**Product**
An outdoor dropout fuse cutout for one phase of a 15 kV overhead line. It protects a pole transformer and, once its fuse has blown, hangs open so that a crew can see it from the ground.

**Who needs it**
Rural utilities. Their line workers refit fuses with an insulated stick, often alone and in bad weather.

**Ratings**
- 15 kV, 100 A, 50 Hz; breaks 10 kA
- 110 kV impulse withstand, to IEC 60282-2 and ANSI C37.41
- Creepage from live metal to the earthed mount: 230 mm nominal, with the usual tolerance of 0.04 L + 1.5 mm

**Must fit**
- Crossarm bracket to ANSI C37.42: flat seat, 1/2 inch or M12 carriage bolt. The cutout leans 20° ± 2°, top outward.
- Button-head expulsion links to ANSI C37.42: button 12.7 mm, washer 19 mm, length 584 mm, may be trimmed. Steady pull on the link: 44 N at most.
- Line conductors of 35 to 120 mm²
- Stick: needs round holes of at least 26 mm for pulling and for lifting out
- Portable loadbreak tool: hangs on a 10 mm round bar on either side of the fuse

**Use**
- Opening and closing take no more than 200 N at the stick, greased or dry.
- The fuse carrier lifts out and goes back by stick alone.
- Sun, rain, ice and frost, -40 to +40 °C

**Limits**
- At most 400 mm deep from the pole side, 500 mm high and 120 mm across, measured closed and upright, without conductors
- At most 7 kg without the crossarm bracket

**Business**
- 30,000 a year
- Works cost of 40 USD at most, without the link
- We are a line-hardware maker with press, machine, moulding and welding shops and a ceramics works. Foundries, forges, platers, spring makers and composite shops supply us.

## Design

**What the brief asks of the design**

The links fix the way of breaking: an arc in a tube whose wall gives off gas. Four load cases follow: 100 A for years outdoors, the blast and recoil of a 10 kA break, a 200 N pull by stick, and the fall of the opened carrier. The carrier must also let go by itself, though a spring contact holds it shut.

**Keeping 15 kV off the crossarm**

1. **One upright body, earthed at its middle.** Live fittings sit at both ends, with the fuse tube parallel in front. Two posts on a steel base would share the creepage equally well, but they add a base and two more bolted joints between the contacts.

2. **Porcelain.** A silicone housing on a glass rod is lighter but needs a mould and crimped fittings. Porcelain is turned green from an extruded blank without a mould, which suits the 40 USD aim. The body is 352 mm long, with a 59 mm core, six sheds of 90 mm and two of 78 mm.

3. **Steel inserts cemented into cavities.** Iron cups over the ends, 95 mm outside, 6 mm thick and 30 mm deep, would weigh about 0.67 kg each. Even with the rods' anchors saved, two would take the cutout from 6.68 kg to about 7.8 kg, over the limit, and they cover creepage. Cavities avoid both. Two off-centre grooves in each key the cement against pull and twist. The end cavities stop 110 mm from the middle and the side cavity's grooves reach 17.5 mm, so 92 mm of porcelain separates them.

4. **The lean is forged into the mounting insert.** Its tang is bent 20° and has a 14 mm hole for the bracket bolt.

**Fitting a 584 mm link into 500 mm**

5. **A 316 mm tube with the tail turned back.** A tube for the whole link would break the height limit. The tail leaves the open bottom, runs under a spring-loaded flipper and is clamped at a stud. The tube is glass-epoxy, 24.8 mm outside, over a fibre liner of 13 mm bore. A screwed cap seals the top, so gas blows downward.

6. **The flipper pulls the tail out.** Its torsion spring holds about 0.67 N·m when armed (E d⁴/64 D n, times 1.75 rad). Flipper and folding toggle draw about 60 mm of tail.

**Letting go of a contact that holds**

7. **The cap seats in a sprung socket.** The backup spring is compressed from 36 to 26 mm; at 9.6 N/mm that gives 96 N. The copper leaf can't supply this alone: 96 N at 81.5 mm on a 30 x 1.5 mm section is about 695 MPa, too much for CuCr1Zr. So copper carries current and stainless wire gives force.

8. **A toggle lowers the tube.** With a plain pivot, the cap would stay in its socket after the link melts. A latch at the top would need its own link-operated release. Instead the tube hangs on a toggle pin above the hinge pivot, locked by the flipper. When the link melts, the flipper turns 90° and frees it. The trunnion turns 41° and the cap sinks about 17 mm. The cap sits 3.2 mm deep and the leaf can follow 2.3 mm, so 5.5 mm frees it.

9. **The detent sits far from the toggle pin and near the flipper's shaft.** It is 35.6 mm from the pin, so it bears with an estimated 64 N, and this acts 4 mm above the shaft. The link then carries an estimated 30 N, or 38 N while the ring is pulled.

**A hinge that a stick can load**

10. **Open slots.** A through pin could not be fitted from the ground. Journals of 11 mm drop in, then move 2.4 mm forward and 2 mm down into 11.6 mm seats, under noses that overlap them by 2 mm. The horns splay to 58 mm for a 46 mm trunnion. Lobes on the trunnion keep the journals under the noses during recoil. Stops end the fall at 150°.

11. **Stick and tool.** The pull ring is 38 mm inside and the lifting eye 27 mm. One bent 10 mm rod makes both tool hooks and guides the closing tube. Its ends stay within the 120 mm width.

**Copper only where current flows**

12. **Thin copper on steel brackets.** Solid copper brackets of 30 x 5 mm would have 150 mm², over three times what is needed. Leaf and terminal strip are 30 x 1.5 mm: 100 A / 45 mm² = 2.2 A/mm², and 3.5 across an 11 mm bolt hole. Galvanised steel behind them takes the load. This saving serves the cost aim.

13. **Two hinge contacts press on cams.** They bear 10 mm above the pivot with an estimated 70 N each, which also pushes the carrier open.

**How 30,000 a year are made**

- Insulator: turned, bored, grooved and notched green, glazed, fired. Firing scatters sizes by about 3%, so only cement meets it closely.
- Hood, brackets, strap, leaf, terminal strip, contacts, flipper: progressive dies, one thickness each.
- Hinge, trunnion, ferrules: investment cast in CuAl10, since lugs, cams and stops come in one piece; bores and threads are machined.
- Mounting insert and connector jaws: forged, with draft and round edges.
- End inserts, one shape for both ends: headed, flattened and bent rod.
- Hooks: bent rod, welded to the strap, then galvanised.
- Cap: turned brass, silvered.
- Springs: coiled. Guide rivet and flipper shaft: cold headed, set after fitting. Spring sleeve: sawn from tube.
- Tube: wound over its liner, turned, notched, painted against sunlight.
- Bought: bolts, nuts, washers, screws, pins, stud, link.

**Order of assembly**

1. Cement the three inserts into the porcelain, each cavity upright.
2. Join leaf, backup spring and hood with the guide rivet.
3. Bolt hood, upper bracket and hook strap to the top insert.
4. Screw terminal strip, contacts and backup leaves into the hinge; bolt it and the lower bracket to the bottom insert.
5. Fit the connectors.
6. Bond and pin the ferrules to the tube.
7. Drive the stud into the trunnion and pin the trunnion to the lower ferrule; fit flipper, spring and shaft.
8. Fit link and cap, clamp the tail, hang the carrier in and close it.

**Check against the brief**

- 100 A and 10 kA: to be tested.
- 110 kV impulse: to be tested, and the main doubt. Air from live metal to the mount is estimated at 170 mm, 134 mm down from the hood's edge and about 106 mm round the porcelain; from pull ring to lower ferrule it is 223 mm. A 292 mm body would leave only about 150 and 164 mm. A cautious 500 kV/m for pointed electrodes would ask 220 mm, so blunt edges matter. Only 5 mm of height is left, so the buyer is asked whether the cutout may be taller and heavier if 170 mm fails the test.
- Creepage: estimated at 261 mm nominal, above the 230 mm asked. A body fired 3% small has about 253 mm; the tolerance allows 219 mm. To be measured.
- Bracket: met, 14 mm hole. Lean: 20° as drawn; the forged bend and the insert's set in the cement must together stay within ± 2°, to be measured.
- Link fit: met, 13 mm bore under the washer. Link pull: estimated at 38 N at most against 44 N; to be tested.
- Conductors: grooves of 7 mm radius; grip to be tested. On a single conductor the clamp jaw rocks onto its far rim.
- Stick holes: met, 27 and 38 mm. Tool bars: met, 10 mm.
- Stick force: estimated at 95 N greased and 170 N dry for closing, 70 to 120 N for opening; to be tested.
- Lifting out and hanging in by stick: to be tested.
- Strength under a 200 N pull and the carrier's fall: not shown; stresses in ring, hinge and stops are to be calculated.
- Size, closed and upright: 359 x 495 x 107 mm, met. Mass: estimated at 6.68 of the 7 kg. To be weighed.
- Weather: missed for dropout once rain has washed the cams dry, see below; the rest to be tested.
- Cost: not costed. Mouldless porcelain, thin copper, stampings and the shared end insert serve it.

To be changed before release: sure dropout with dry cams is missed. It relies on friction staying below about 0.7 at the cams, so they are greased. Rain can wash grease out, and a blown carrier that stays up can pass for a sound one, so the cams must press higher above the pivot until it also drops dry in a test; link pull and closing force rise with that height. To be worked out are the height and the contacts' force that drop the carrier dry and still keep the link within 44 N and the stick within 200 N. The model still has the cams pressed 10 mm above the pivot.

Still open: the pin notches leave 1 mm of tube wall over the liner. Its strength under the blast of a 10 kA break is to be worked out; if it falls short, the pins must sit further out, so that their notches leave more wall.

Trade-off accepted: the bore wears with each break, and the carrier is replaced once its bore is wider than the 10 kA tests allow.

design.py (build123d, millimetres) builds the pieces and their assembly, and ends with product, the parts list, where each made piece names the folder of its shop programs. Its other words: bodies: what moves as one, the first standing still; joins: how the copies of a body hold; joints: a tree, each at 0 in the pose drawn; after: joints that move first; holds_by: the pair that keeps a setting, or hand, or load; stops: copies that meet at the end of a range; followers: pushed along until they touch; springs: their two ends; cables: drawn only; order: each copy with the way it comes from, and how far; show: about six seconds of the product at work; stands: false if it is held, hung or bolted down; mounted: what a wall, door or bench holds; comes_out: pulls right out; in_place: wound, tied or threaded where it sits; limbs: a latch, tab or flap that bends as part of its piece; yearly: how many are made in a year; spec: the ratings, loads, sizes and flows of such a product; turn: leaves its place by turning; tools: tool points with their payload; harnesses: wires and cables with their ends, holds and runs, cut to length. Part 1 of 2:

FILE: design.py
from math import cos, radians, sin, sqrt, tan

from build123d import *


def polar(length, angle, start=(0, 0)):
    return (start[0] + length * cos(radians(angle)), start[1] + length * sin(radians(angle)))


def walk(start, *legs):
    """The corners of a path whose legs are (length, angle)."""
    points = [start]
    for length, angle in legs:
        points.append(polar(length, angle, points[-1]))
    return points


# Layout: the insulator stands on the z axis
INSULATOR_Z = 247
TUBE_X = 169
PIVOT_X, PIVOT_Z = 127, 23
TOGGLE = (13, 39.5)  # toggle pin, from the pivot
BOLT_X = 57.5  # stack bolt and hinge bolt
HOOD_Z = 418
SWING, FOLD, FLIP = 150, 45, 90  # travel of holder, toggle and flipper
DROP = 41  # the trunnion turns so far while the toggle folds and the cap sinks straight down

# Fasteners
BOLT_D, BOLT_PITCH, BOLT_HOLE, SQUARE_HOLE = 10, 1.5, 11, 11
STACK_BOLT_L, CONNECTOR_BOLT_L, HINGE_BOLT_L, BOLT_THREAD_L = 35, 50, 35, 26
WASHER_T, LOCK_WASHER_T = 2, 2.2
PIN_D, PIN_L, PIN_X = 5, 24, 12  # spring pins through ferrule and tube wall
SCREW_D, SCREW_PITCH, SCREW_L, SCREW_HOLE, SCREW_TAPPED, SCREW_DRILLED, SCREW_WASHER_T = 4, 0.7, 10, 4.5, 6.3, 7.4, 1
TOGGLE_PIN_D, TOGGLE_HOLE = 6, 6.1
HEAD_FILLET = 0.7

# Insulator: radii, and heights from its middle
INSULATOR_L = 352
BAND = [(41.5, 27), (32, 32), (32, 39)]
SHED_R, CORE_R, SHED_FIRST, SHED_PITCH, SHEDS = 45, 29.5, 43.5, 29, 3
SHED_TIP, SHED_ROOT, SHED_FILLET, ROOT_FILLET = 4, 10, 2.2, 4
END = [(CORE_R, 125), (39, 129), (39, 133), (32, 136), (32, 141), (38.5, 146), (36.5, INSULATOR_L / 2)]
END_FILLET = 8
CAVITY_D, END_CAVITY_DEPTH, SIDE_CAVITY_D, SIDE_CAVITY_FLOOR = 32, 66, 28, 14
MOUTH_D, MOUTH_DEPTH, NOTCH_W, NOTCH_DEPTH, SIDE_FILL = 36, 29, 35, 28, 53
KEY_R, KEY_OFFSET, KEY_HEIGHTS = 2.5, 1, (5, 21)

# Inserts
ROD_D, ROD_BEND_R = 16, 24
FLAT_T, FLAT_W, FLAT_RAMP = 0.4 * ROD_D, 1.96 * ROD_D, 1.2 * ROD_D
ANCHOR_D, ANCHOR_H = 22, 5
END_LEG, END_REACH, END_FLAT = 46, 72, 28
MOUNT_D, MOUNT_KNEE, MOUNT_RAMP = 17, -62, 10
MOUNT_START, PADDLE_L, PADDLE_W = 10, 20, 22  # a flat end keys the insert in its cement
TANG_ANGLE, TANG_L, TANG_FLAT, TANG_W, TANG_T, TANG_FILLET = 20, 54, 39, 30, 9, 4
TANG_HOLE, TANG_HOLE_IN = 14, 18  # for the 1/2 inch bolt of a NEMA bracket, ANSI C37.42

# Hood and upper contact: paths are middle lines
HOOD_T, HOOD_R, HOOD_W, HOOD_H = 2, 3, 41, 28.5
HOOD_REAR, HOOD_FRONT, HOOD_RELIEF_R = -22, 134.5, 38.5  # from the stack bolt
HOOD_SIDE = [(HOOD_REAR, -14), (-12, -HOOD_H), (122, -HOOD_H), (HOOD_FRONT, -19)]
HOOD_CORNER = 4
SOCKET_X = TUBE_X - BOLT_X
LEAF_T, LEAF_W, LEAF_R, LEAF_NOSE_R = 1.5, 30, 5, 10
LEAF_RUN = walk((30, -LEAF_T / 2), (61, -30), (43, 0), (12, 20), (20, 40))  # from where it leaves the hood; the cap runs in on the flatter ramp
LEAF_DROP = LEAF_RUN[0][1] - LEAF_RUN[1][1]
SOCKET_D, SOCKET_H = 13, 4.5
SOCKET_R = SOCKET_D / 2 + SOCKET_H
GUIDE_D, GUIDE_HOLE, GUIDE_HEAD_D, GUIDE_HEAD_H, GUIDE_LIFT = 5, 6, 8, 1.5, 2
TENON_D, TENON_HOLE, TENON_PLAY, PEEN_D, PEEN_H = 3.9, 4.2, 0.3, 6, 0.8  # the rivet rocks as the leaf tilts
SPRING_D, SPRING_WIRE, SPRING_COILS, SPRING_FREE = 12, 1.8, 9, 36
SPRING_L = LEAF_DROP - SOCKET_H
GUIDE_L = SPRING_L + HOOD_T + GUIDE_LIFT

# Brackets, from their bolts
BAR_T, BAR_W, BAR_R, BAR_CORNER = 5, 30, 5, 3
UPPER_PATH = walk((43.5, BAR_T / 2), (68.5, 180), (74.5, 90))
LOWER_PATH = walk((15, -BAR_T / 2), (36.5, 180), (53.5, -90), (26, 0))
UPPER_CONNECTOR, LOWER_CONNECTOR = 60.5, -36.5
UPPER_FOOT_HOLE, LOWER_FOOT_HOLE = 33, -7
LEAF_BACK, LEAF_CONNECTOR = UPPER_PATH[1][0] - (BAR_T + LEAF_T) / 2, HOOD_T + UPPER_CONNECTOR
LEAF_PATH = [(LEAF_BACK, HOOD_T + UPPER_PATH[-1][1]), (LEAF_BACK, -LEAF_T / 2), *LEAF_RUN]  # the leaf runs up behind the bracket to the connector
STRAP_W, STRAP_TIP_W, STRAP_TAPER = 36, 22, (25, 50)  # its root fits between the hood's flanges
PEG_D, PEG_H, PEG_X, PEG_Y = 6, 2.5, 17.7, 10  # square it on the insert's end
STRAP_PATH = walk((-13, -BAR_T / 2), (47, 0), (66.5, -36), (27.5, -90))
HOOK_D, HOOK_R, HOOK_Z, HOOK_SPAN, HOOK_CHAMFER = 10, 12, 359.5, 45, 1
HOOK_KNEE = polar(78.5, -13)
HOOK_HALF = [(0, HOOK_SPAN / 2, 0), (HOOK_KNEE[0], HOOK_SPAN / 2, HOOK_KNEE[1]), (59.5, 50, 12)]
HOOK_PATH = [(x, -y, z) for x, y, z in HOOK_HALF[::-1]] + HOOK_HALF

# Parallel-groove connector for 35 to 120 mm2
JAW_L, JAW_W, JAW_CORNER, JAW_DRAFT, JAW_HOLE = 27, 45, 5, 4, 10.5
BASE_JAW_T, CLAMP_JAW_T, CLAMP_RIM, CLAMP_CROWN, CLAMP_SLOPE = 9, 14, 5.5, 18, 24
CLAMP_SLOT = 18  # on one conductor the jaw rocks up to 14 degrees, until its far rim lands as a heel
GROOVE_Y, GROOVE_R, GROOVE_DEPTH = 12.5, 7, 3
TONGUE_Y, TONGUE_L, TONGUE_T, TONGUE_H, TONGUE_CORNER, TONGUE_R = 22.5, 12, 5, 7, 1.5, 6.5
JAW_PLAY, FORGE_R = 1, 1.5
LIP_L, LIP_T, LIP_H, LIP_CORNER = 18, 2.8, 3, 1  # they straddle the bracket

# Hinge, from the pivot
HINGE_TOP, HINGE_DECK, HINGE_WALL = 48, 9.5, 6
HINGE_REAR, HINGE_FLARE, HINGE_FRONT = -77.5, -56, 15
HINGE_REAR_Y, HINGE_Y, FLARE_R = 22, 30, 15
HINGE_SLOPE = [(-52, 27), (-2, -PIVOT_Z)]
HORN_TOP, HORN_ROOT, HORN_SPLAY, HORN_T = 35, 17, 5, 3.5  # the horns splay to lead the trunnion in
HINGE_HORN = [(HINGE_FRONT, HORN_TOP), (12.5, HORN_TOP), (9.5, 27), (8.5, 16.5), (3.5, 11.5), (3.5, 0)]
SEAT_D, THROAT, SLOT_TOP = 11.6, (-2.4, 2), -14
WINDOW_REAR, WINDOW_W, WINDOW_R = -50.5, 22, 5
BOLT_BOSS_D = 25  # under the insert
RIB_GAP, RIB_W, RIB_L, RIB_H = 32, 3, 20, 1.5  # key the hinge on the insert's flat
SHOULDER = [(-10, 2), (-10, -6)]  # keeps the journals under the horns' noses on recoil
RIM_W, RIM_H, CAST_R, BLEND_R, HEEL_R = 7, 1, 1, 3, 8
DECK_Z = HINGE_TOP - HINGE_DECK
HINGE_BACK = [(HINGE_REAR, HINGE_TOP), (HINGE_REAR, DECK_Z), *HINGE_SLOPE]

# Trunnion, from the pivot
JOURNAL_D, JOURNAL_Y, COLLAR_D, COLLAR_Y, TRUNNION_Y = 11, 30.5, 14, 32, 33.5
CHEEK_Y, CHEEK_T, BLADE_T, BLADE_R, BLADE_FILLET = 23, 4.5, 12, 15, 1.5
ARCH_Z, ARCH_END = 24.5, (4.5, 30)  # room for the latch
CAM_R, CAM_THROW, CAM_RISE, CAM_Y = 6, 7.5, 10, 8.7  # the contacts press above the pivot and help the holder out
HUB_R, LOBE_R, LOBE_FROM, LOBE_TO, LOBE_RAMP = 7, 9.5, 135, 240, 40  # the lobe lies against the hinge's shoulder until the holder is well open
CHEEK = [(-12, CAM_RISE), (-12, 27), (3, 34), (6, 37), (15.5, 31), (HUB_R, 12), (HUB_R, 0)]
BLADE_BACK = [(2, 50.5), (-8, 53.5), (-28, 53.5), (-42, 41), (-42, 19)]
EYE, EYE_D = (-23.5, 35), 27  # lifting eye for the stick
KNUCKLE, KNUCKLE_DROP = 10, 15  # from the toggle pin to its stop faces, and to their lower end
STUD_SEAT, STUD_ANGLE, STUD_BOSS_D, STUD_BOSS_L = (-35, 7), 237, 18, 14
STUD_D, STUD_PITCH, STUD_L, STUD_IN, STUD_RUN_OUT, STUD_TAPPED, STUD_DRILLED, STUD_WASHER_T = 8, 1.25, 20, 10, 3, 12, 14, 2
SHAFT_D, SHAFT_HOLE, SHAFT_HEAD_D, SHAFT_HEAD_H, SHAFT_BORE, SHAFT_BORE_DEPTH, SHAFT_CURL, SHAFT_LEAD = 4.9, 5, 8.5, 1.5, 3.2, 2, 1, 0.5

# Hinge contacts and their backup leaves
CONTACT_T, CONTACT_W, CONTACT_R, CONTACT_Y, CONTACT_END, CONTACT_TIP, CONTACT_CORNER = 1.5, 11, 5.7, 17.5, -49, 4, 1.5
BACKUP_T, CONTACT_SET, BACKUP_SET = 0.8, 4.5, 6  # the sets are degrees of preload
CONTACT_FACE = -CAM_R - CAM_THROW
SCREWS_X = (-32, -43)
SCREWS = [(x, y) for y in (-CONTACT_Y, CONTACT_Y) for x in SCREWS_X]

# Terminal strip, from the hinge bolt: it lies on the lower bracket and forks to both hinge contacts
STRIP_T, STRIP_Y = 1.5, CONTACT_Y + CONTACT_W / 2
STRIP_FLARE, STRIP_END = (10, 18), 43.5
STRIP_BACK = LOWER_PATH[1][0] - (BAR_T + STRIP_T) / 2
STRIP_PATH = [(STRIP_END, STRIP_T / 2), (STRIP_BACK, STRIP_T / 2), (STRIP_BACK, LOWER_CONNECTOR - 12)]
CONTACT_Z, PIVOT_AHEAD = DECK_Z - STRIP_T, PIVOT_X - BOLT_X

# Flipper, from the pivot
FLIPPER_T, FLIPPER_R, FLIPPER_W, FLIPPER_HEEL, FLIPPER_TIP, FLIPPER_EDGE = 1.2, 1.2, 16.4, -5, 30, -3
FLIPPER_HOLE, FLIPPER_CORNER, FORK_W, NOSE_W, NOSE_R = 5.1, 1, 6, 11, 5
COIL_R, COIL_WIRE, COIL_PITCH, COIL_TURNS, COIL_LEG = 6.5, 1.8, 1.85, 6.25, 20
COIL_Y, COIL_SET = COIL_TURNS * COIL_PITCH / 2, FLIP + 10
FLOOR = COIL_R + COIL_WIRE / 2
NOSE_PATH = walk((FLIPPER_TIP, -FLOOR - FLIPPER_T / 2), (5.5, 0), (17, 70))
DETENT, DETENT_D, DETENT_L = (10.5, 4), 5, 20  # near the shaft and far from the toggle pin, so that it bears lightly
LATCH = (DETENT[0] + DETENT_D / 2, DETENT[1] - DETENT_D / 2)
TOOTH = walk(LATCH, (5.5, 90), (2, 65), (2.5, 0))
FLIPPER_SIDE = [(FLIPPER_HEEL, 5), (4, 5), (7, LATCH[1]), *TOOTH, (17.5, FLIPPER_EDGE), (FLIPPER_TIP, FLIPPER_EDGE)]

# Fuseholder
TUBE_Z, TUBE_L, TUBE_D, LINER_D, BORE_D = 33, 316, 24.8, 17, 13  # bore for links to ANSI C37.42
SOCKET_BORE, PIN_BOSS_D, PIN_BOSS_L = 25, 10, 25
LOWER_Z, LOWER_D, LOWER_H, LOWER_PIN = 39, 32, 32, 10
EAR_W, EAR_GAP, EAR_H, EAR_R = 23, 12.8, 17, 6
LUG_W, LUG_H, LUG_KNEE, LUG_R = 10, 5, (10, 16), 2  # reaches down to the detent
UPPER_Z, UPPER_D, UPPER_H, UPPER_PIN, UPPER_FILLET = 314, 33, 39, 17, 4
UPPER_DEPTH = TUBE_Z + TUBE_L - UPPER_Z
NECK_D, THREAD_FROM, NECK_TOP, THREAD_D, THREAD_PITCH = 20, 50, 61, 22, 1.5
RING_X, RING_D, RING_BORE, RING_W, RING_FILLET, WEB_T = 54, 46, 38, 7, 1.4, 4
WEB = [(0, 0), (32, 0), (39, 16), (38, 18), (29, 26), (0, 26)]
PAD_X, PAD_W, PAD_H, PAD_R = -19, 10, 34, 1.5  # meets the hook strap on overtravel
BUTTON_H = 2.5
CAP_D, CAP_EDGE, CAP_FLATS, CAP_DEPTH, RELIEF_D, RELIEF_W = 29, 0.5, 27, 14.5, 22.4, 3
CAP_Z = UPPER_Z + NECK_TOP + BUTTON_H - CAP_DEPTH
LEAF_Z = HOOD_Z - HOOD_T
SOCKET_Z = LEAF_Z - SPRING_L
DOME_R, CROWN_R = 16, 6  # the dome seats in the socket's mouth
DOME_Z = LEAF_Z - LEAF_DROP - LEAF_T - sqrt(DOME_R**2 - SOCKET_R**2) - CAP_Z
CAP_H, CROWN_H = (DOME_Z + sqrt(DOME_R**2 - r**2) for r in (CAP_D / 2, CROWN_R))
DIMPLE_D, DIMPLE_H = 8, 1  # keeps the cap off the guide rivet
SLEEVE_D, SLEEVE_BORE, SLEEVE_L = 10, 5.2, 13.5
LINK_L, LINK_SHANK, ELEMENT_L, LINK_END_L, TAIL_D = 130, 40, 30, 25, 3.2
FLIP_PULL, FOLD_PULL, LINK_THROW = 30, 60, 70  # the link's end is drawn by the flipper, further as the toggle folds, then falls

UP, DOWN = (Align.CENTER, Align.CENTER, Align.MIN), (Align.CENTER, Align.CENTER, Align.MAX)
ALONG_Y = (90, 0, 0)


def outline(points, radius=0, corners=None):
    """A polygon with the given corners, or all of them, rounded."""
    with BuildSketch(mode=Mode.PRIVATE) as sketch:
        with BuildLine():
            Polyline(points, close=True)
        make_face()
        if radius:
            fillet(near(sketch, corners or points), radius)
    return sketch.sketch


def both_sides(half):
    return half + [(x, -y) for x, y in half[::-1]]


def near(sketch, points):
    return [sketch.vertices().sort_by_distance((*point, 0))[0] for point in points]


def strip(path, thickness, width, radius, corners):
    """Flat stock bent along a middle line in XZ, with the corners of its two ends rounded."""
    with BuildPart(mode=Mode.PRIVATE) as part:
        with BuildLine(Plane.XZ) as middle:
            FilletPolyline(path, radius=radius + thickness / 2)
        with BuildSketch(Plane(middle.line @ 0, x_dir=(0, 1, 0), z_dir=middle.line % 0)):
            Rectangle(width, thickness)
        sweep()
        for (x, z), corner in zip((path[0], path[-1]), corners):
            fillet([part.edges().sort_by_distance((x, y, z))[0] for y in (-width / 2, width / 2)], corner)
    return part.part


def turned(profile):
    with BuildPart(mode=Mode.PRIVATE) as part:
        with BuildSketch(Plane.XZ):
            add(profile)
        revolve(axis=Axis.Z)
    return part.part


def across(profile, width, y=0):
    """A side view in XZ, extruded evenly about y."""
    return extrude(Plane.XZ.offset(-y) * profile, width / 2, both=True, mode=Mode.PRIVATE)


def cavity(diameter, depth):
    """Rises from its floor; two grooves, off centre either way, key the cement against pull and twist."""
    with BuildPart(mode=Mode.PRIVATE) as room:
        Cylinder(diameter / 2, depth, align=UP)
        with Locations([(side * KEY_OFFSET, 0, z) for side, z in zip((-1, 1), KEY_HEIGHTS)]):
            Torus(diameter / 2, KEY_R)
    return room.part


SIDE_CAVITY = Location((SIDE_CAVITY_FLOOR, 0, 0), (0, -90, 0))


def make_insulator():
    half = list(BAND)
    for k in range(SHEDS):
        z = SHED_FIRST + k * SHED_PITCH
        half += [(CORE_R, z - SHED_ROOT / 2), (SHED_R, z - SHED_TIP / 2), (SHED_R, z + SHED_TIP / 2), (CORE_R, z + SHED_ROOT / 2)][k == 0:]
    half += END
    roots = [point for point in half if point[0] <= BAND[1][0]]
    with BuildPart() as body:
        with BuildSketch(Plane.XZ) as profile:
            add(outline([(0, 0), (BAND[0][0], 0), *half, (0, INSULATOR_L / 2)], ROOT_FILLET, roots))
            fillet(near(profile, [point for point in half[1:-1] if point not in roots]), SHED_FILLET)
            fillet(near(profile, [half[0], half[-1]]), END_FILLET)
        revolve(axis=Axis.Z)
        add(Pos(0, 0, INSULATOR_L / 2 - END_CAVITY_DEPTH) * cavity(CAVITY_D, END_CAVITY_DEPTH), mode=Mode.SUBTRACT)
        with BuildSketch(Plane.XY.offset(INSULATOR_L / 2)):
            Circle(MOUTH_D / 2)
        extrude(amount=-MOUTH_DEPTH, mode=Mode.SUBTRACT)
        with BuildSketch(Plane.YZ), Locations((0, INSULATOR_L / 2)):
            SlotOverall(2 * NOTCH_DEPTH, NOTCH_W, rotation=90)  # the arched notch is glazed and free of cement, as part of the creepage path
        extrude(amount=SHED_R, mode=Mode.SUBTRACT)
        mirror(about=Plane.XY)
        add(SIDE_CAVITY * cavity(SIDE_CAVITY_D, 2 * SHED_R), mode=Mode.SUBTRACT)
    return body.part


END_PATH = [(0, -END_LEG), (0, 0), (END_REACH, 0)]
MOUNT_PATH = walk((MOUNT_START, 0), (MOUNT_START - MOUNT_KNEE, 180), (TANG_L, 180 + TANG_ANGLE))
TANG_PLANE = Plane(Pos(MOUNT_KNEE, 0, 0) * Rot(0, -TANG_ANGLE, 0) * Pos(TANG_HOLE_IN - TANG_L, 0, TANG_T / 2))


def end_planes(path):
    """The cross sections at both ends of a bent rod, each facing its knee."""
    start, knee, end = (Vector(x, 0, z) for x, z in path)
    return Plane(start, (0, 1, 0), knee - start), knee, Plane(end, (0, -1, 0), knee - end)


def make_end_insert():
    foot, knee, tip = end_planes(END_PATH)
    with BuildPart() as rod:
        with BuildLine():
            FilletPolyline(foot.origin, knee, tip.offset(END_FLAT + FLAT_RAMP).origin, radius=ROD_BEND_R)
        with BuildSketch(foot):
            Circle(ROD_D / 2)
        sweep()
        with BuildSketch(foot):
            Circle(ANCHOR_D / 2)
        extrude(amount=ANCHOR_H)
        with BuildSketch(tip.offset(END_FLAT + FLAT_RAMP)):
            Circle(ROD_D / 2)
        with BuildSketch(tip.offset(END_FLAT)) as section, Locations((0, (ROD_D - FLAT_T) / 2)):
            Rectangle(FLAT_W, FLAT_T)
        loft()
        extrude(section.sketch, -END_FLAT)
        with Locations((BOLT_X, 0, 0)):
            Hole(BOLT_HOLE / 2, ROD_D)
    return rod.part


def make_mounting_insert(drilled=True):
    foot, knee, tip = end_planes(MOUNT_PATH)
    necks = foot.offset(PADDLE_L + MOUNT_RAMP), tip.offset(TANG_FLAT + MOUNT_RAMP)
    with BuildPart() as rod:
        with BuildLine():
            FilletPolyline(necks[0].origin, knee, necks[1].origin, radius=ROD_BEND_R)
        with BuildSketch(necks[0]):
            Circle(MOUNT_D / 2)
        sweep()
        for end, neck, length, width in zip((foot, tip), necks, (PADDLE_L, TANG_FLAT), (PADDLE_W, TANG_W)):
            with BuildSketch(neck):
                Circle(MOUNT_D / 2)
            with BuildSketch(end.offset(length)) as section:
                SlotOverall(width, TANG_T)
            loft()
            extrude(section.sketch, -length)
            fillet(rod.faces().sort_by_distance(end.origin)[0].edges(), TANG_FILLET)
        if drilled:
            with Locations(TANG_PLANE):
                Hole(TANG_HOLE / 2, TANG_T)
    return rod.part


TOP_INSERT_Z = LEAF_Z - LEAF_T - ROD_D / 2
BOTTOM_INSERT_Z = PIVOT_Z + HINGE_TOP + ROD_D / 2


def end_cement(insert_z, level):
    """The fill of an end cavity; heights from the porcelain's end face"""
    rod = make_end_insert()
    with BuildPart() as fill:
        with BuildSketch(Plane.XY.offset(-MOUTH_DEPTH)):
            Circle(MOUTH_D / 2)
        extrude(amount=MOUTH_DEPTH + level)
        add(Pos(0, 0, -END_CAVITY_DEPTH) * cavity(CAVITY_D, END_CAVITY_DEPTH - MOUTH_DEPTH))
        add(Pos(0, 0, insert_z) * rod, mode=Mode.SUBTRACT)
    return fill.part


def make_top_cement():
    return end_cement(TOP_INSERT_Z - INSULATOR_Z - INSULATOR_L / 2, -0.5)


def make_bottom_cement():
    level = INSULATOR_Z - INSULATOR_L / 2 - BOTTOM_INSERT_Z
    return end_cement(level, level)


def make_centre_cement():
    rod = make_mounting_insert()
    with BuildPart() as fill:
        add(SIDE_CAVITY * cavity(SIDE_CAVITY_D, SIDE_FILL))  # level with the lowest point of the rim
        add(rod, mode=Mode.SUBTRACT)
    return fill.part


def square_holes(*places):
    with Locations(*places):
        Box(SQUARE_HOLE, SQUARE_HOLE, SQUARE_HOLE, mode=Mode.SUBTRACT)


def make_hood():
    with BuildPart() as hood:
        with BuildSketch(Plane.YZ.offset(HOOD_REAR)), Locations((0, -HOOD_H)):
            RectangleRounded(HOOD_W, 2 * HOOD_H, HOOD_R + HOOD_T)
            offset(amount=-HOOD_T, mode=Mode.SUBTRACT)
        extrude(amount=HOOD_FRONT - HOOD_REAR)
        add(across(outline([(HOOD_REAR, 0), *HOOD_SIDE, (HOOD_FRONT, 0)], HOOD_CORNER, HOOD_SIDE), HOOD_W), mode=Mode.INTERSECT)
        with BuildSketch():
            Rectangle(SQUARE_HOLE, SQUARE_HOLE)
            with Locations((SOCKET_X, 0)):
                Circle(GUIDE_HOLE / 2)
            with Locations((-BOLT_X, 0)):
                Circle(HOOD_RELIEF_R)  # clears the porcelain
        extrude(amount=-HOOD_T, mode=Mode.SUBTRACT)
    return hood.part


def make_contact_leaf():
    with BuildPart() as leaf:
        add(strip(LEAF_PATH, LEAF_T, LEAF_W, LEAF_R, (BAR_CORNER, LEAF_NOSE_R)))
        for z, mode in ((-LEAF_DROP, Mode.ADD), (-LEAF_DROP - LEAF_T, Mode.SUBTRACT)):
            with Locations((SOCKET_X, 0, z)):
                Cone(SOCKET_R, SOCKET_D / 2, SOCKET_H, align=UP, mode=mode)  # without the die's radii
        with Locations((SOCKET_X, 0, 0)):
            Hole(TENON_HOLE / 2)
        Hole(BOLT_HOLE / 2)
        square_holes((LEAF_BACK, 0, LEAF_CONNECTOR))
    return leaf.part


def make_guide_rivet(peened=True):
    with BuildPart() as rivet:
        Cylinder(GUIDE_D / 2, GUIDE_L, align=UP)
        with Locations((0, 0, GUIDE_L)):
            Cylinder(GUIDE_HEAD_D / 2, GUIDE_HEAD_H, align=UP)
        fillet(rivet.edges().sort_by(Axis.Z)[-1], HEAD_FILLET)
        Cylinder(TENON_D / 2, LEAF_T + TENON_PLAY, align=DOWN)
        end_d = PEEN_D if peened else TENON_D
        with Locations((0, 0, -LEAF_T - TENON_PLAY)):
            Cylinder(end_d / 2, PEEN_H * (PEEN_D / end_d) ** 2, align=DOWN)
    return rivet.part


def tube(outside, inside, length):
    with BuildPart(mode=Mode.PRIVATE) as part:
        Cylinder(outside / 2, length, align=UP)
        Hole(inside / 2)
    return part.part


def make_backup_spring():
    return tube(SPRING_D, SPRING_D - 2 * SPRING_WIRE, SPRING_L)


def make_upper_bracket():
    with BuildPart() as bracket:
        add(strip(UPPER_PATH, BAR_T, BAR_W, BAR_R, (BAR_CORNER, BAR_CORNER)))
        square_holes((0, 0, BAR_T / 2), (UPPER_FOOT_HOLE, 0, BAR_T / 2), (UPPER_PATH[1][0], 0, UPPER_CONNECTOR))
    return bracket.part


def make_lower_bracket():
    with BuildPart() as bracket:
        add(strip(LOWER_PATH, BAR_T, BAR_W, BAR_R, (BAR_CORNER, BAR_CORNER)))
        Hole(BOLT_D / 2, BAR_T)  # tapped for the hinge bolt
        square_holes((LOWER_PATH[1][0], 0, LOWER_CONNECTOR), (LOWER_FOOT_HOLE, 0, LOWER_PATH[-1][1]))
    return bracket.part


def make_terminal_strip():
    half = [(STRIP_FLARE[0], BAR_W / 2), (STRIP_FLARE[1], STRIP_Y), (STRIP_END, STRIP_Y)]
    with BuildPart() as fork:
        add(strip(STRIP_PATH, STRIP_T, BAR_W, BAR_R + BAR_T, (BAR_CORNER, BAR_CORNER)))
        with BuildSketch():
            add(outline(both_sides(half), BAR_CORNER, both_sides(half[-1:])))
        extrude(amount=STRIP_T)
        with BuildSketch():
            Circle(BOLT_HOLE / 2)
            with Locations((PIVOT_AHEAD, 0)):
                RectangleRounded(-2 * WINDOW_REAR, WINDOW_W, WINDOW_R)
                with Locations(SCREWS):
                    Circle(SCREW_HOLE / 2)
        extrude(amount=STRIP_T, mode=Mode.SUBTRACT)
        square_holes((STRIP_BACK, 0, LOWER_CONNECTOR))
    return fork.part


def make_hook_strap():
    knee, toe = (Vector(x, 0, z) for x, z in STRAP_PATH[1:3])
    slope = Plane(knee, toe - knee, (toe - knee).cross(Vector(0, 1, 0)))
    half = [(-TUBE_X, STRAP_W / 2), (STRAP_TAPER[0], STRAP_W / 2), (STRAP_TAPER[1], STRAP_TIP_W / 2)]
    with BuildPart() as strap:
        add(strip(STRAP_PATH, BAR_T, STRAP_W, BAR_R, (BAR_CORNER, BAR_CORNER)))
        extrude(slope * outline(both_sides(half)), TUBE_X, both=True, mode=Mode.INTERSECT)
        add(strip(STRAP_PATH, BAR_T, STRAP_TIP_W, BAR_R, (BAR_CORNER, BAR_CORNER)))
        Hole(BOLT_HOLE / 2)
        for z, mode in ((0, Mode.ADD), (-BAR_T, Mode.SUBTRACT)):
            with Locations((PEG_X, -PEG_Y, z), (PEG_X, PEG_Y, z)):
                Cylinder(PEG_D / 2, PEG_H, align=UP, mode=mode)
    return strap.part


def make_hooks():
    with BuildPart() as hooks:
        with BuildLine() as path:
            FilletPolyline(HOOK_PATH, radius=HOOK_R)
        with BuildSketch(Plane(path.line @ 0, z_dir=path.line % 0)):
            Circle(HOOK_D / 2)
        sweep()
        chamfer(hooks.faces().filter_by(GeomType.PLANE).edges(), HOOK_CHAMFER)
    return hooks.part


def grooves(side):
    """The two conductor grooves of a jaw that lies on that side of z = 0."""
    with BuildPart(mode=Mode.PRIVATE) as part, Locations([(0, y, side * (GROOVE_DEPTH - GROOVE_R)) for y in (-GROOVE_Y, GROOVE_Y)]):
        Cylinder(GROOVE_R, 2 * JAW_L, rotation=(0, 90, 0))
    return part.part


def make_base_jaw(drilled=True):
    with BuildPart() as jaw:
        with BuildSketch() as face:
            RectangleRounded(JAW_L, JAW_W, JAW_CORNER)
            with GridLocations(0, 2 * TONGUE_Y, 1, 2):
                Rectangle(TONGUE_L + JAW_PLAY, TONGUE_T + 2 * JAW_PLAY, mode=Mode.SUBTRACT)
            fillet(face.vertices().filter_by_position(Axis.X, -TONGUE_L / 2 - JAW_PLAY, TONGUE_L / 2 + JAW_PLAY), FORGE_R)
        extrude(amount=-BASE_JAW_T, taper=JAW_DRAFT)
        with BuildSketch(Plane.XY.offset(-BASE_JAW_T)), GridLocations(0, BAR_W + JAW_PLAY + LIP_T, 1, 2):
            RectangleRounded(LIP_L, LIP_T, LIP_CORNER)
        extrude(amount=-LIP_H, taper=JAW_DRAFT)
        add(grooves(-1), mode=Mode.SUBTRACT)
        if drilled:
            Hole(JAW_HOLE / 2)
    return jaw.part


def make_clamp_jaw(drilled=True):
    ridge = (0, CLAMP_JAW_T + CLAMP_CROWN / cos(radians(CLAMP_SLOPE)) - CLAMP_CROWN)
    eaves = ridge[1] / tan(radians(CLAMP_SLOPE))
    with BuildSketch() as roots, GridLocations(0, 2 * TONGUE_Y, 1, 2):
        RectangleRounded(TONGUE_L, TONGUE_T, TONGUE_CORNER)
    with BuildPart() as tongues:
        extrude(roots.sketch, -2 * TONGUE_H, taper=JAW_DRAFT)
        with Locations((0, 0, TONGUE_R - TONGUE_H)):
            Cylinder(TONGUE_R, 2 * JAW_W, rotation=ALONG_Y, mode=Mode.INTERSECT)
    with BuildPart() as jaw:
        with BuildSketch():
            RectangleRounded(JAW_L, JAW_W, JAW_CORNER)
        extrude(amount=ridge[1], taper=JAW_DRAFT)
        with BuildSketch(Plane.YZ):  # the washer bears on the crown in line with the bolt, however the jaw rocks
            add(outline([(-eaves, 0), (eaves, 0), ridge], CLAMP_CROWN, [ridge]))
        extrude(amount=JAW_L, both=True, mode=Mode.INTERSECT)
        extrude(roots.sketch, CLAMP_RIM, taper=JAW_DRAFT)
        add(tongues.part)
        add(grooves(1), mode=Mode.SUBTRACT)
        if drilled:
            with BuildSketch():
                SlotOverall(CLAMP_SLOT, BOLT_HOLE, rotation=90)
            extrude(amount=ridge[1], mode=Mode.SUBTRACT)
    return jaw.part


def hinge_plan(inset, top, radius, front=HINGE_FRONT):
    """The flared block of the hinge, or the room inside it."""
    half = [(HINGE_REAR, HINGE_REAR_Y - inset), (HINGE_FLARE, HINGE_Y - inset), (front, HINGE_Y - inset)]
    with BuildPart(mode=Mode.PRIVATE) as block:
        with BuildSketch(Plane.XY.offset(top)):
            add(outline(both_sides(half), FLARE_R - inset, both_sides(half[1:2])))
        extrude(amount=-top - PIVOT_Z)
        fillet(block.edges().group_by(Axis.Z)[-1].filter_by(Axis.Y, reverse=True), radius)
    return block.part


def splay(root, top, length):
    """A wedge between the horns, ahead of the pivot, by its half widths."""
    return extrude(Plane.YZ * outline([(-root, HORN_ROOT), (root, HORN_ROOT), (top, HORN_TOP), (-top, HORN_TOP)]), length, dir=(1, 0, 0), mode=Mode.PRIVATE)


def make_hinge(drilled=True):
    (knee, heel), toe, bolt = HINGE_SLOPE, (HINGE_FRONT, -PIVOT_Z), (-PIVOT_AHEAD, 0, HINGE_TOP)
    inner, lug = HINGE_Y - HINGE_WALL, CHEEK_Y - CHEEK_T
    with BuildSketch() as side:
        add(outline([(SLOT_TOP, HINGE_TOP), *HINGE_BACK, toe, *HINGE_HORN, (THROAT[0] - SEAT_D / 2, THROAT[1])], HEEL_R, [knee, heel, toe]))
        fillet(near(side, HINGE_HORN[2:5]), BLEND_R)
        fillet(near(side, HINGE_HORN[:2]), CAST_R)
        SlotCenterPoint((THROAT[0] / 2, THROAT[1] / 2), (0, 0), SEAT_D, mode=Mode.SUBTRACT)
    with BuildSketch() as rim:
        add(outline([knee, heel, (heel[0] + RIM_W, heel[1]), (knee[0], knee[1] + RIM_W)]))
        add(side.sketch, mode=Mode.INTERSECT)
    with BuildSketch() as stop:  # the trunnion's cheeks land here when the holder hangs open
        face = SHOULDER + [walk((0, 0), (x, -SWING), (z, 90 - SWING))[-1] for x, z in (CHEEK[5], CHEEK[4])]
        add(outline([*face, (HINGE_REAR, face[-1][1]), (HINGE_REAR, face[0][1])]))
        add(side.sketch, mode=Mode.INTERSECT)
    with BuildPart() as hinge:
        add(hinge_plan(0, HINGE_TOP, 2 * CAST_R))
        add(splay(HINGE_Y, inner + HORN_SPLAY + HORN_T, HINGE_FRONT))
        add(hinge_plan(HINGE_WALL, DECK_Z, CAST_R), mode=Mode.SUBTRACT)
        add(splay(inner, inner + HORN_SPLAY, HINGE_FRONT), mode=Mode.SUBTRACT)
        add(across(side.sketch, 3 * HINGE_Y), mode=Mode.INTERSECT)
        for s in (-1, 1):
            add(across(rim.sketch, 2 * RIM_H, s * HINGE_Y))
            add(across(stop.sketch, HINGE_Y - lug, s * (HINGE_Y + lug) / 2))
        with BuildSketch(Plane.XY.offset(DECK_Z)):
            RectangleRounded(-2 * WINDOW_REAR, WINDOW_W, WINDOW_R)
        extrude(amount=HINGE_DECK, mode=Mode.SUBTRACT)
        with Locations(bolt):
            Cylinder(BOLT_BOSS_D / 2, HINGE_DECK, align=DOWN)
        with Locations((HINGE_REAR + RIB_L / 2, 0, HINGE_TOP)):
            Box(RIB_L, RIB_GAP + 2 * RIB_W, RIB_H, align=UP)
            if drilled:
                Box(RIB_L, RIB_GAP, RIB_H, align=UP, mode=Mode.SUBTRACT)
        if drilled:
            with Locations(bolt):
                Hole(BOLT_HOLE / 2)
            with Locations(Plane.XY.offset(DECK_Z)), Locations(SCREWS):
                Hole(SCREW_D / 2, SCREW_TAPPED)
                Hole((SCREW_D - SCREW_PITCH) / 2, SCREW_DRILLED)
    return hinge.part


def contact_path(inset):
    return [(CONTACT_END, CONTACT_Z - inset), (CONTACT_FACE - inset, CONTACT_Z - inset), (CONTACT_FACE - inset, CONTACT_TIP)]


CONTACT_PATH, BACKUP_PATH = contact_path(CONTACT_T / 2), contact_path(CONTACT_T + BACKUP_T / 2)


def screwed_leaf(path, thickness, radius):
    with BuildPart() as leaf:
        add(strip(path, thickness, CONTACT_W, radius, (CONTACT_CORNER, CONTACT_CORNER)))
        with Locations([(x, 0, DECK_Z) for x in SCREWS_X]):
            Hole(SCREW_HOLE / 2)
    return leaf.part


def make_hinge_contact():
    return screwed_leaf(CONTACT_PATH, CONTACT_T, CONTACT_R)


def make_backup_leaf():
    return screwed_leaf(BACKUP_PATH, BACKUP_T, CONTACT_R - BACKUP_T)


STUD_WAY = Vector(cos(radians(STUD_ANGLE)), 0, sin(radians(STUD_ANGLE)))
STUD_PLANE = Plane((STUD_SEAT[0], 0, STUD_SEAT[1]), x_dir=(0, 1, 0), z_dir=STUD_WAY)


def cheek_outline():
    with BuildSketch(mode=Mode.PRIVATE) as cheek:
        Circle(LOBE_R)
        add(outline([(0, 0), polar(2 * LOBE_R, LOBE_FROM), polar(2 * LOBE_R, LOBE_TO), polar(LOBE_R, LOBE_TO), polar(HUB_R, LOBE_TO + LOBE_RAMP)]), mode=Mode.INTERSECT)
        Circle(HUB_R)
        add(outline(CHEEK, 2 * CAST_R, CHEEK[3:6]))
        with Locations((-CAM_THROW, CAM_RISE)):
            Circle(CAM_R)
    return cheek.sketch


def make_trunnion(drilled=True):
    ceiling = [(x, -FLIPPER_HEEL) for x in (-2 * FLOOR, -FLOOR)]  # stops the flipper's heel after a quarter turn
    arch = [ceiling[1], (-FLOOR, ARCH_Z), ARCH_END]
    seat = [polar(STUD_BOSS_D / 2 - 2, STUD_ANGLE + turn, STUD_SEAT) for turn in (-90, 90)]
    knuckle = walk((TOGGLE[0] + KNUCKLE, TOGGLE[1] - KNUCKLE_DROP), (KNUCKLE_DROP + KNUCKLE * tan(radians(FOLD / 2)), 90), (KNUCKLE, 90 + FOLD))
    with BuildSketch() as side:
        add(outline([*arch, polar(KNUCKLE / 2, 180, knuckle[0]), *knuckle, *BLADE_BACK, *seat, ceiling[0]], BLADE_R, BLADE_BACK[:4]))
        fillet(near(side, [knuckle[1], BLADE_BACK[4]]), KNUCKLE)
        fillet(near(side, knuckle[2:]), BLEND_R)
        fillet(near(side, knuckle[:1]), 2 * CAST_R)
    with BuildPart() as blade:
        add(across(side.sketch, BLADE_T))
        fillet(blade.faces().filter_by(Axis.Y).edges(), BLADE_FILLET)
    with BuildSketch() as cam:  # an eccentric face that wipes the hinge contact
        add(cheek_outline())
        with Locations((-FLOOR, JOURNAL_D / 2)):
            RectangleRounded(HINGE_TOP, HINGE_TOP, 3, align=Align.MIN, mode=Mode.SUBTRACT)
        split(bisect_by=Plane.YZ, keep=Keep.BOTTOM)
    with BuildSketch() as bridge:
        add(cheek_outline())
        add(outline([*arch, CHEEK[2], CHEEK[1], ceiling[0]]), mode=Mode.INTERSECT)
    with BuildPart() as trunnion:
        add(across(cheek_outline(), CHEEK_T, CHEEK_Y - CHEEK_T / 2))
        add(across(cam.sketch, CHEEK_Y - CAM_Y, (CHEEK_Y + CAM_Y) / 2))
        add(Rot(-90, 0, 0) * turned(outline([(0, CAM_Y), (JOURNAL_D / 2, CAM_Y), (JOURNAL_D / 2, JOURNAL_Y), (COLLAR_D / 2, COLLAR_Y), (COLLAR_D / 2, TRUNNION_Y), (0, TRUNNION_Y)])))
        mirror(about=Plane.XZ)
        add(across(bridge.sketch, 2 * CHEEK_Y))
        add(blade.part)
        with Locations(STUD_PLANE):
            Cylinder(STUD_BOSS_D / 2, STUD_BOSS_L, align=DOWN)
        with Locations(Plane.XZ), Locations(EYE):
            Hole(EYE_D / 2, STUD_BOSS_D / 2)
        if drilled:
            with Locations(Plane.XZ):
                Hole(SHAFT_HOLE / 2)
                with Locations(TOGGLE):
                    Hole(TOGGLE_HOLE / 2)
            with Locations(STUD_PLANE):
                Hole(STUD_D / 2, STUD_TAPPED)
                Hole((STUD_D - STUD_PITCH) / 2, STUD_DRILLED)
    return trunnion.part


def make_flipper():
    under = -FLOOR - FLIPPER_T
    with BuildPart() as flipper:
        with BuildSketch(Plane.YZ.offset(FLIPPER_HEEL)), Locations((0, under)):
            RectangleRounded(FLIPPER_W, 2 * FLIPPER_TIP, FLIPPER_R + FLIPPER_T, align=(Align.CENTER, Align.MIN))
            offset(amount=-FLIPPER_T, mode=Mode.SUBTRACT)
        extrude(amount=FLIPPER_TIP - FLIPPER_HEEL)
        add(across(outline([(FLIPPER_HEEL, under), *FLIPPER_SIDE, (FLIPPER_TIP, under)], FLIPPER_CORNER, FLIPPER_SIDE), FLIPPER_W), mode=Mode.INTERSECT)
        add(strip(NOSE_PATH[::-1], FLIPPER_T, NOSE_W, NOSE_R, (FLIPPER_CORNER,)))
        with Locations(end_planes(NOSE_PATH)[2]):
            Cylinder(FORK_W / 2, 2 * FLIPPER_T, rotation=ALONG_Y, mode=Mode.SUBTRACT)  # guides the link's tail
        with Locations(Plane.XZ):
            Hole(FLIPPER_HOLE / 2)
    return flipper.part


def make_flipper_spring():
    with BuildPart() as quarter:
        with BuildLine():
            Helix(COIL_PITCH, COIL_PITCH / 4, COIL_R)
        with BuildSketch(Plane.XZ), Locations((COIL_R, 0)):
            Circle(COIL_WIRE / 2)
        sweep(is_frenet=True)
    with BuildPart() as spring:
        with Locations([Location((0, 0, k * COIL_PITCH / 4 - COIL_Y), 90 * k) for k in range(round(4 * COIL_TURNS))]):
            add(quarter.part)
        extrude(spring.faces().filter_by(GeomType.PLANE), COIL_LEG)
    return spring.part


def make_spring_sleeve():
    return tube(SLEEVE_D, SLEEVE_BORE, SLEEVE_L)


def make_flipper_shaft(rolled=True):
    end_d = SHAFT_HEAD_D if rolled else SHAFT_D
    end_h = SHAFT_CURL * (SHAFT_HEAD_D**2 - SHAFT_BORE**2) / (end_d**2 - SHAFT_BORE**2)
    with BuildPart() as shaft:
        Cylinder(SHAFT_D / 2, 2 * TRUNNION_Y, align=UP)
        with Locations((0, 0, 2 * TRUNNION_Y)):
            Cylinder(SHAFT_HEAD_D / 2, SHAFT_HEAD_H, align=UP)
        Cylinder(end_d / 2, end_h, align=DOWN)
        fillet([shaft.edges().sort_by(Axis.Z)[k] for k in ((0, -1) if rolled else (-1,))], HEAD_FILLET)
        if not rolled:
            chamfer(shaft.edges().sort_by(Axis.Z)[0], SHAFT_LEAD)
        with Locations((0, 0, SHAFT_BORE_DEPTH)):
            Cylinder(SHAFT_BORE / 2, SHAFT_BORE_DEPTH + end_h, align=DOWN, mode=Mode.SUBTRACT)
    return shaft.part


TUBE_PINS = (LOWER_Z + LOWER_PIN - TUBE_Z, UPPER_Z + UPPER_PIN - TUBE_Z)


def pin_hole(z):
    with Locations(Location((PIN_X, 0, z), ALONG_Y)):
        Hole(PIN_D / 2)


def make_fuse_tube():
    with BuildPart() as body:
        add(tube(TUBE_D, LINER_D, TUBE_L))
        for z in TUBE_PINS:
            pin_hole(z)
    return body.part


def make_liner():
    return tube(LINER_D - 0.1, BORE_D, TUBE_L)  # gives off the gas that quenches the arc


def make_upper_ferrule(stock=0):
    with BuildPart() as ferrule:
        with Locations((RING_X, 0, 0)):
            Cylinder(RING_D / 2, RING_W, rotation=ALONG_Y)
            Cylinder(RING_BORE / 2, RING_W, rotation=ALONG_Y, mode=Mode.SUBTRACT)
        fillet(ferrule.edges().filter_by(GeomType.CIRCLE), RING_FILLET)
        add(turned(outline([(0, 0), (UPPER_D / 2, 0), (UPPER_D / 2, UPPER_H), (0, UPPER_H)], UPPER_FILLET, [(UPPER_D / 2, UPPER_H)])))
        add(across(outline(WEB), WEB_T))
        add(across(outline([(0, 0), (PAD_X, 0), (PAD_X, PAD_H), (0, PAD_H)], PAD_R, [(PAD_X, 0), (PAD_X, PAD_H)]), PAD_W))
        with Locations((PIN_X, 0, UPPER_PIN)):
            Cylinder(PIN_BOSS_D / 2, PIN_BOSS_L, rotation=ALONG_Y)
        if stock:
            Cylinder(THREAD_D / 2 + stock, NECK_TOP + stock, align=UP)
        else:
            neck, crest = NECK_D / 2, THREAD_D / 2
            add(turned(outline([(0, 0), (neck, 0), (neck, THREAD_FROM - 1), (crest, THREAD_FROM), (crest, NECK_TOP - 1), (neck, NECK_TOP), (0, NECK_TOP)])))
            pin_hole(UPPER_PIN)
        Cylinder(SOCKET_BORE / 2 - stock, UPPER_DEPTH - stock, align=UP, mode=Mode.SUBTRACT)
        Hole(BORE_D / 2)
    return ferrule.part


EAR = (PIVOT_X + TOGGLE[0] - TUBE_X, PIVOT_Z + TOGGLE[1] - LOWER_Z)


def make_lower_ferrule(stock=0):
    detent = (PIVOT_X + DETENT[0] - TUBE_X, PIVOT_Z + DETENT[1] - LOWER_Z)
    rear, back = EAR[0] - EAR_H / 2, EAR[0] + KNUCKLE
    ear = [(rear, LOWER_H), (rear, LOWER_H - EAR_H), (0, LOWER_H - EAR_H), (0, LOWER_H)]
    outer, inner = (PIVOT_X + x - TUBE_X for x in LUG_KNEE)
    lug = [(back, 0), (inner, 0), polar(LUG_R, 0, detent), polar(LUG_R, 180, detent), (outer, LUG_H), (back, LUG_H)]
    with BuildPart() as ferrule:
        add(across(outline(ear, EAR_R, ear[:2]), EAR_W))
        add(across(outline(ear), EAR_GAP), mode=Mode.SUBTRACT)
        Box(-back, EAR_W, LOWER_H, align=(Align.MAX, Align.CENTER, Align.MIN))
        Cylinder(LOWER_D / 2, LOWER_H, align=UP)
        add(across(outline(lug, LUG_R, [lug[1], lug[4]]), LUG_W))
        with Locations((detent[0], 0, detent[1])):
            Cylinder(DETENT_D / 2, DETENT_L, rotation=ALONG_Y)
        with Locations((PIN_X, 0, LOWER_PIN)):
            Cylinder(PIN_BOSS_D / 2, PIN_BOSS_L, rotation=ALONG_Y)
        Hole(SOCKET_BORE / 2 - stock)
        if not stock:
            pin_hole(LOWER_PIN)
            with Locations(Plane.XZ), Locations(EAR):
                Hole(TOGGLE_HOLE / 2)
    return ferrule.part


def make_cap():
    r, thread, relief = CAP_D / 2, THREAD_D / 2, CAP_DEPTH - RELIEF_W
    inside = [(0, CAP_DEPTH), (RELIEF_D / 2, CAP_DEPTH), (RELIEF_D / 2, relief), (thread, relief), (thread, 0)]
    with BuildPart() as cap:
        with BuildSketch(Plane.XZ):
            with BuildLine():
                Polyline((CROWN_R, CROWN_H), (0, CROWN_H), *inside, (r - CAP_EDGE, 0), (r, CAP_EDGE), (r, CAP_H))
                RadiusArc((CROWN_R, CROWN_H), (r, CAP_H), DOME_R)
            make_face()
        revolve(axis=Axis.Z)
        with Locations((0, 0, CROWN_H)):
            Hole(DIMPLE_D / 2, DIMPLE_H)
        Box(2 * CAP_D, CAP_FLATS, 2 * CAP_D, mode=Mode.INTERSECT)
    return cap.part


def make_fuse_link():
    """Button, washer, shank and sleeve of a link to ANSI C37.42"""
    return turned(outline([(0, BUTTON_H), (6.35, BUTTON_H), (6.35, 1), (9.5, 1), (9.5, 0), (4.5, 0), (4.5, -LINK_L), (3.5, -LINK_L), (3.5, -LINK_SHANK), (0, -LINK_SHANK)]))


def make_link_end():
    """The link's element, and the terminal that its tail is crimped in"""
    return turned(outline([(0, 0), (0.8, 0), (0.8, -ELEMENT_L), (3.4, -ELEMENT_L), (3.4, -ELEMENT_L - LINK_END_L), (0, -ELEMENT_L - LINK_END_L)]))


def make_carriage_bolt(length):
    """DIN 603."""
    with BuildPart() as bolt:
        add(dome(24, 5))
        Box(BOLT_D, BOLT_D, 6, align=DOWN)
        Cylinder(4.5, length - BOLT_THREAD_L, align=DOWN)
        with Locations((0, 0, -length)):
            Cylinder(BOLT_D / 2, BOLT_THREAD_L, align=UP)
        chamfer(bolt.edges().sort_by(Axis.Z)[0], 0.9)
    return bolt.part


def dome(diameter, height):
    with BuildSketch(mode=Mode.PRIVATE) as profile:
        with BuildLine():
            TangentArc((0, height), (diameter / 2, 0), tangent=(1, 0))
            Polyline((diameter / 2, 0), (0, 0), (0, height))
        make_face()
    return turned(profile.sketch)


def hexagon(flats, height):
    edge = 0.06 * flats
    with BuildPart(mode=Mode.PRIVATE) as part:
        with BuildSketch():
            RegularPolygon(flats / 2, 6, major_radius=False)
        extrude(amount=height)
        add(turned(outline([(0, 0), (0.49 * flats, 0), (0.6 * flats, edge), (0.6 * flats, height - edge), (0.49 * flats, height), (0, height)])), mode=Mode.INTERSECT)
    return part.part


def make_nut(diameter, flats, height):
    with BuildPart() as nut:
        add(hexagon(flats, height))
        Hole(diameter / 2)
    return nut.part


def make_hinge_bolt():
    with BuildPart() as bolt:
        add(hexagon(16, 6.4))
        Cylinder(BOLT_D / 2, HINGE_BOLT_L, align=DOWN)
        chamfer(bolt.edges().sort_by(Axis.Z)[0], 0.6)
    return bolt.part


def make_stud():
    """DIN 939: its short end is driven home against the run-out of its thread."""
    with BuildPart() as stud:
        with Locations((0, 0, -STUD_IN)):
            Cylinder(STUD_D / 2, STUD_IN + STUD_L, align=UP)
        chamfer(stud.edges().filter_by(GeomType.CIRCLE), 0.6)
    return stud.part


def make_lock_washer():
    with BuildPart() as washer:
        add(tube(18.1, 10.2, LOCK_WASHER_T))
        with Locations(Location((9, 0, LOCK_WASHER_T / 2), (30, 0, 0))):
            Box(9, 0.5, 4 * LOCK_WASHER_T, mode=Mode.SUBTRACT)
    return washer.part


def make_ferrule_pin():
    with BuildPart() as pin:
        Cylinder(PIN_D / 2, PIN_L)
        chamfer(pin.edges().filter_by(GeomType.CIRCLE), 0.5)
        Hole(PIN_D / 2 - 1)
        with Locations((0, -PIN_D / 2, 0)):
            Box(0.6, PIN_D, PIN_L, mode=Mode.SUBTRACT)
    return pin.part


def make_contact_screw():
    with BuildPart() as screw:
        Cylinder(3.5, SCREW_D, align=UP)
        Cylinder(SCREW_D / 2, SCREW_L, align=DOWN)
        chamfer([screw.edges().sort_by(Axis.Z)[k] for k in (0, -1)], 0.4)
        with BuildSketch(Plane.XY.offset(SCREW_D)):
            RegularPolygon(1.5, 6, major_radius=False)
        extrude(amount=-2.2, mode=Mode.SUBTRACT)
    return screw.part


def make_toggle_pin():
    with BuildPart() as pin:
        add(dome(10.5, 3.6))
        Cylinder(TOGGLE_PIN_D / 2, EAR_W / 2, align=DOWN)
        mirror(about=Plane.XY.offset(-EAR_W / 2))
    return pin.part

PIVOT = Pos(PIVOT_X, 0, PIVOT_Z)
STUD = PIVOT * STUD_PLANE.location
STRAP_Z = LEAF_Z - LEAF_T - FLAT_T
BRACKET_Z = PIVOT_Z + CONTACT_Z
LINK_Z = UPPER_Z + NECK_TOP

if __name__ == "__main__":
    # Each connector's origin lies between its jaws, with z along the bolt toward the nut
    connectors = [Pos(BOLT_X + back - STRIP_T / 2 - BASE_JAW_T, 0, z) * Rot(0, -90, 0) for back, z in ((LEAF_BACK, HOOD_Z + UPPER_CONNECTOR), (STRIP_BACK, BRACKET_Z + LOWER_CONNECTOR))]
    nut_seats = [*(place * Pos(0, 0, CLAMP_JAW_T + WASHER_T) for place in connectors), Pos(BOLT_X, 0, STRAP_Z - BAR_T) * Rot(180, 0, 0)]
    contacts = [PIVOT * Pos(0, y, 0) for y in (-CONTACT_Y, CONTACT_Y)]
    screw_seats = [PIVOT * Pos(x, y, CONTACT_Z - CONTACT_T - BACKUP_T) * Rot(180, 0, 0) for x, y in SCREWS]
    hinge_seat = Pos(BOLT_X, 0, PIVOT_Z + HINGE_TOP + FLAT_T)
    end_insert, washer = make_end_insert(), tube(20, 10.5, WASHER_T)
    assembly = Compound(children=[
        Pos(0, 0, INSULATOR_Z) * make_insulator(),  # Insulator-1
        Pos(0, 0, INSULATOR_Z) * make_mounting_insert(),  # Mounting insert-1
        Pos(0, 0, TOP_INSERT_Z) * end_insert,  # End insert-1
        Pos(0, 0, BOTTOM_INSERT_Z) * Rot(180, 0, 0) * end_insert,  # End insert-2
        Pos(0, 0, INSULATOR_Z) * make_centre_cement(),  # Centre cement-1
        Pos(0, 0, INSULATOR_Z + INSULATOR_L / 2) * make_top_cement(),  # Top cement-1
        Pos(0, 0, INSULATOR_Z - INSULATOR_L / 2) * Rot(180, 0, 0) * make_bottom_cement(),  # Bottom cement-1
        Pos(BOLT_X, 0, HOOD_Z) * make_hood(),  # Hood-1
        Pos(BOLT_X, 0, LEAF_Z) * make_contact_leaf(),  # Contact leaf-1
        Pos(TUBE_X, 0, SOCKET_Z) * make_backup_spring(),  # Backup spring-1
        Pos(TUBE_X, 0, SOCKET_Z) * make_guide_rivet(),  # Guide rivet-1
        Pos(BOLT_X, 0, STRAP_Z) * make_hook_strap(),  # Hook strap-1
        Pos(BOLT_X + STRAP_PATH[-1][0] - (BAR_T + HOOK_D) / 2, 0, HOOK_Z) * make_hooks(),  # Hooks-1
        Pos(BOLT_X, 0, HOOD_Z) * make_upper_bracket(),  # Upper bracket-1
        Pos(BOLT_X, 0, HOOD_Z + BAR_T) * make_carriage_bolt(STACK_BOLT_L),  # Stack bolt-1
        PIVOT * make_hinge(),  # Hinge-1
        *[place * make_hinge_contact() for place in contacts],  # Hinge contact
        *[place * make_backup_leaf() for place in contacts],  # Backup leaf
        *[place * tube(9, 4.3, SCREW_WASHER_T) for place in screw_seats],  # Contact washer
        *[place * Pos(0, 0, SCREW_WASHER_T) * make_contact_screw() for place in screw_seats],  # Contact screw
        Pos(BOLT_X, 0, BRACKET_Z) * make_terminal_strip(),  # Terminal strip-1
        Pos(BOLT_X, 0, BRACKET_Z) * make_lower_bracket(),  # Lower bracket-1
        hinge_seat * Pos(0, 0, WASHER_T + LOCK_WASHER_T) * Rot(0, 0, 30) * make_hinge_bolt(),  # Hinge bolt-1
        Pos(BOLT_X, 0, BRACKET_Z - BAR_T) * Rot(180, 0, 30) * make_nut(BOLT_D, 16, 5),  # Lock nut-1
        *[place * make_base_jaw() for place in connectors],  # Base jaw
        *[place * make_clamp_jaw() for place in connectors],  # Clamp jaw
        *[place * Pos(0, 0, -BASE_JAW_T - STRIP_T - BAR_T) * Rot(180, 0, 0) * make_carriage_bolt(CONNECTOR_BOLT_L) for place in connectors],  # Connector bolt
        *[place * Pos(0, 0, CLAMP_JAW_T) * washer for place in connectors],  # Washer
        hinge_seat * washer,  # Washer-3
        *[place * make_lock_washer() for place in (*nut_seats, hinge_seat * Pos(0, 0, WASHER_T))],  # Lock washer
        *[place * Pos(0, 0, LOCK_WASHER_T) * Rot(0, 0, 30) * make_nut(BOLT_D, 16, 8.4) for place in nut_seats],  # Nut
        Pos(TUBE_X, 0, TUBE_Z) * make_fuse_tube(),  # Fuse tube-1
        Pos(TUBE_X, 0, TUBE_Z) * make_liner(),  # Liner-1
        Pos(TUBE_X, 0, UPPER_Z) * make_upper_ferrule(),  # Upper ferrule-1
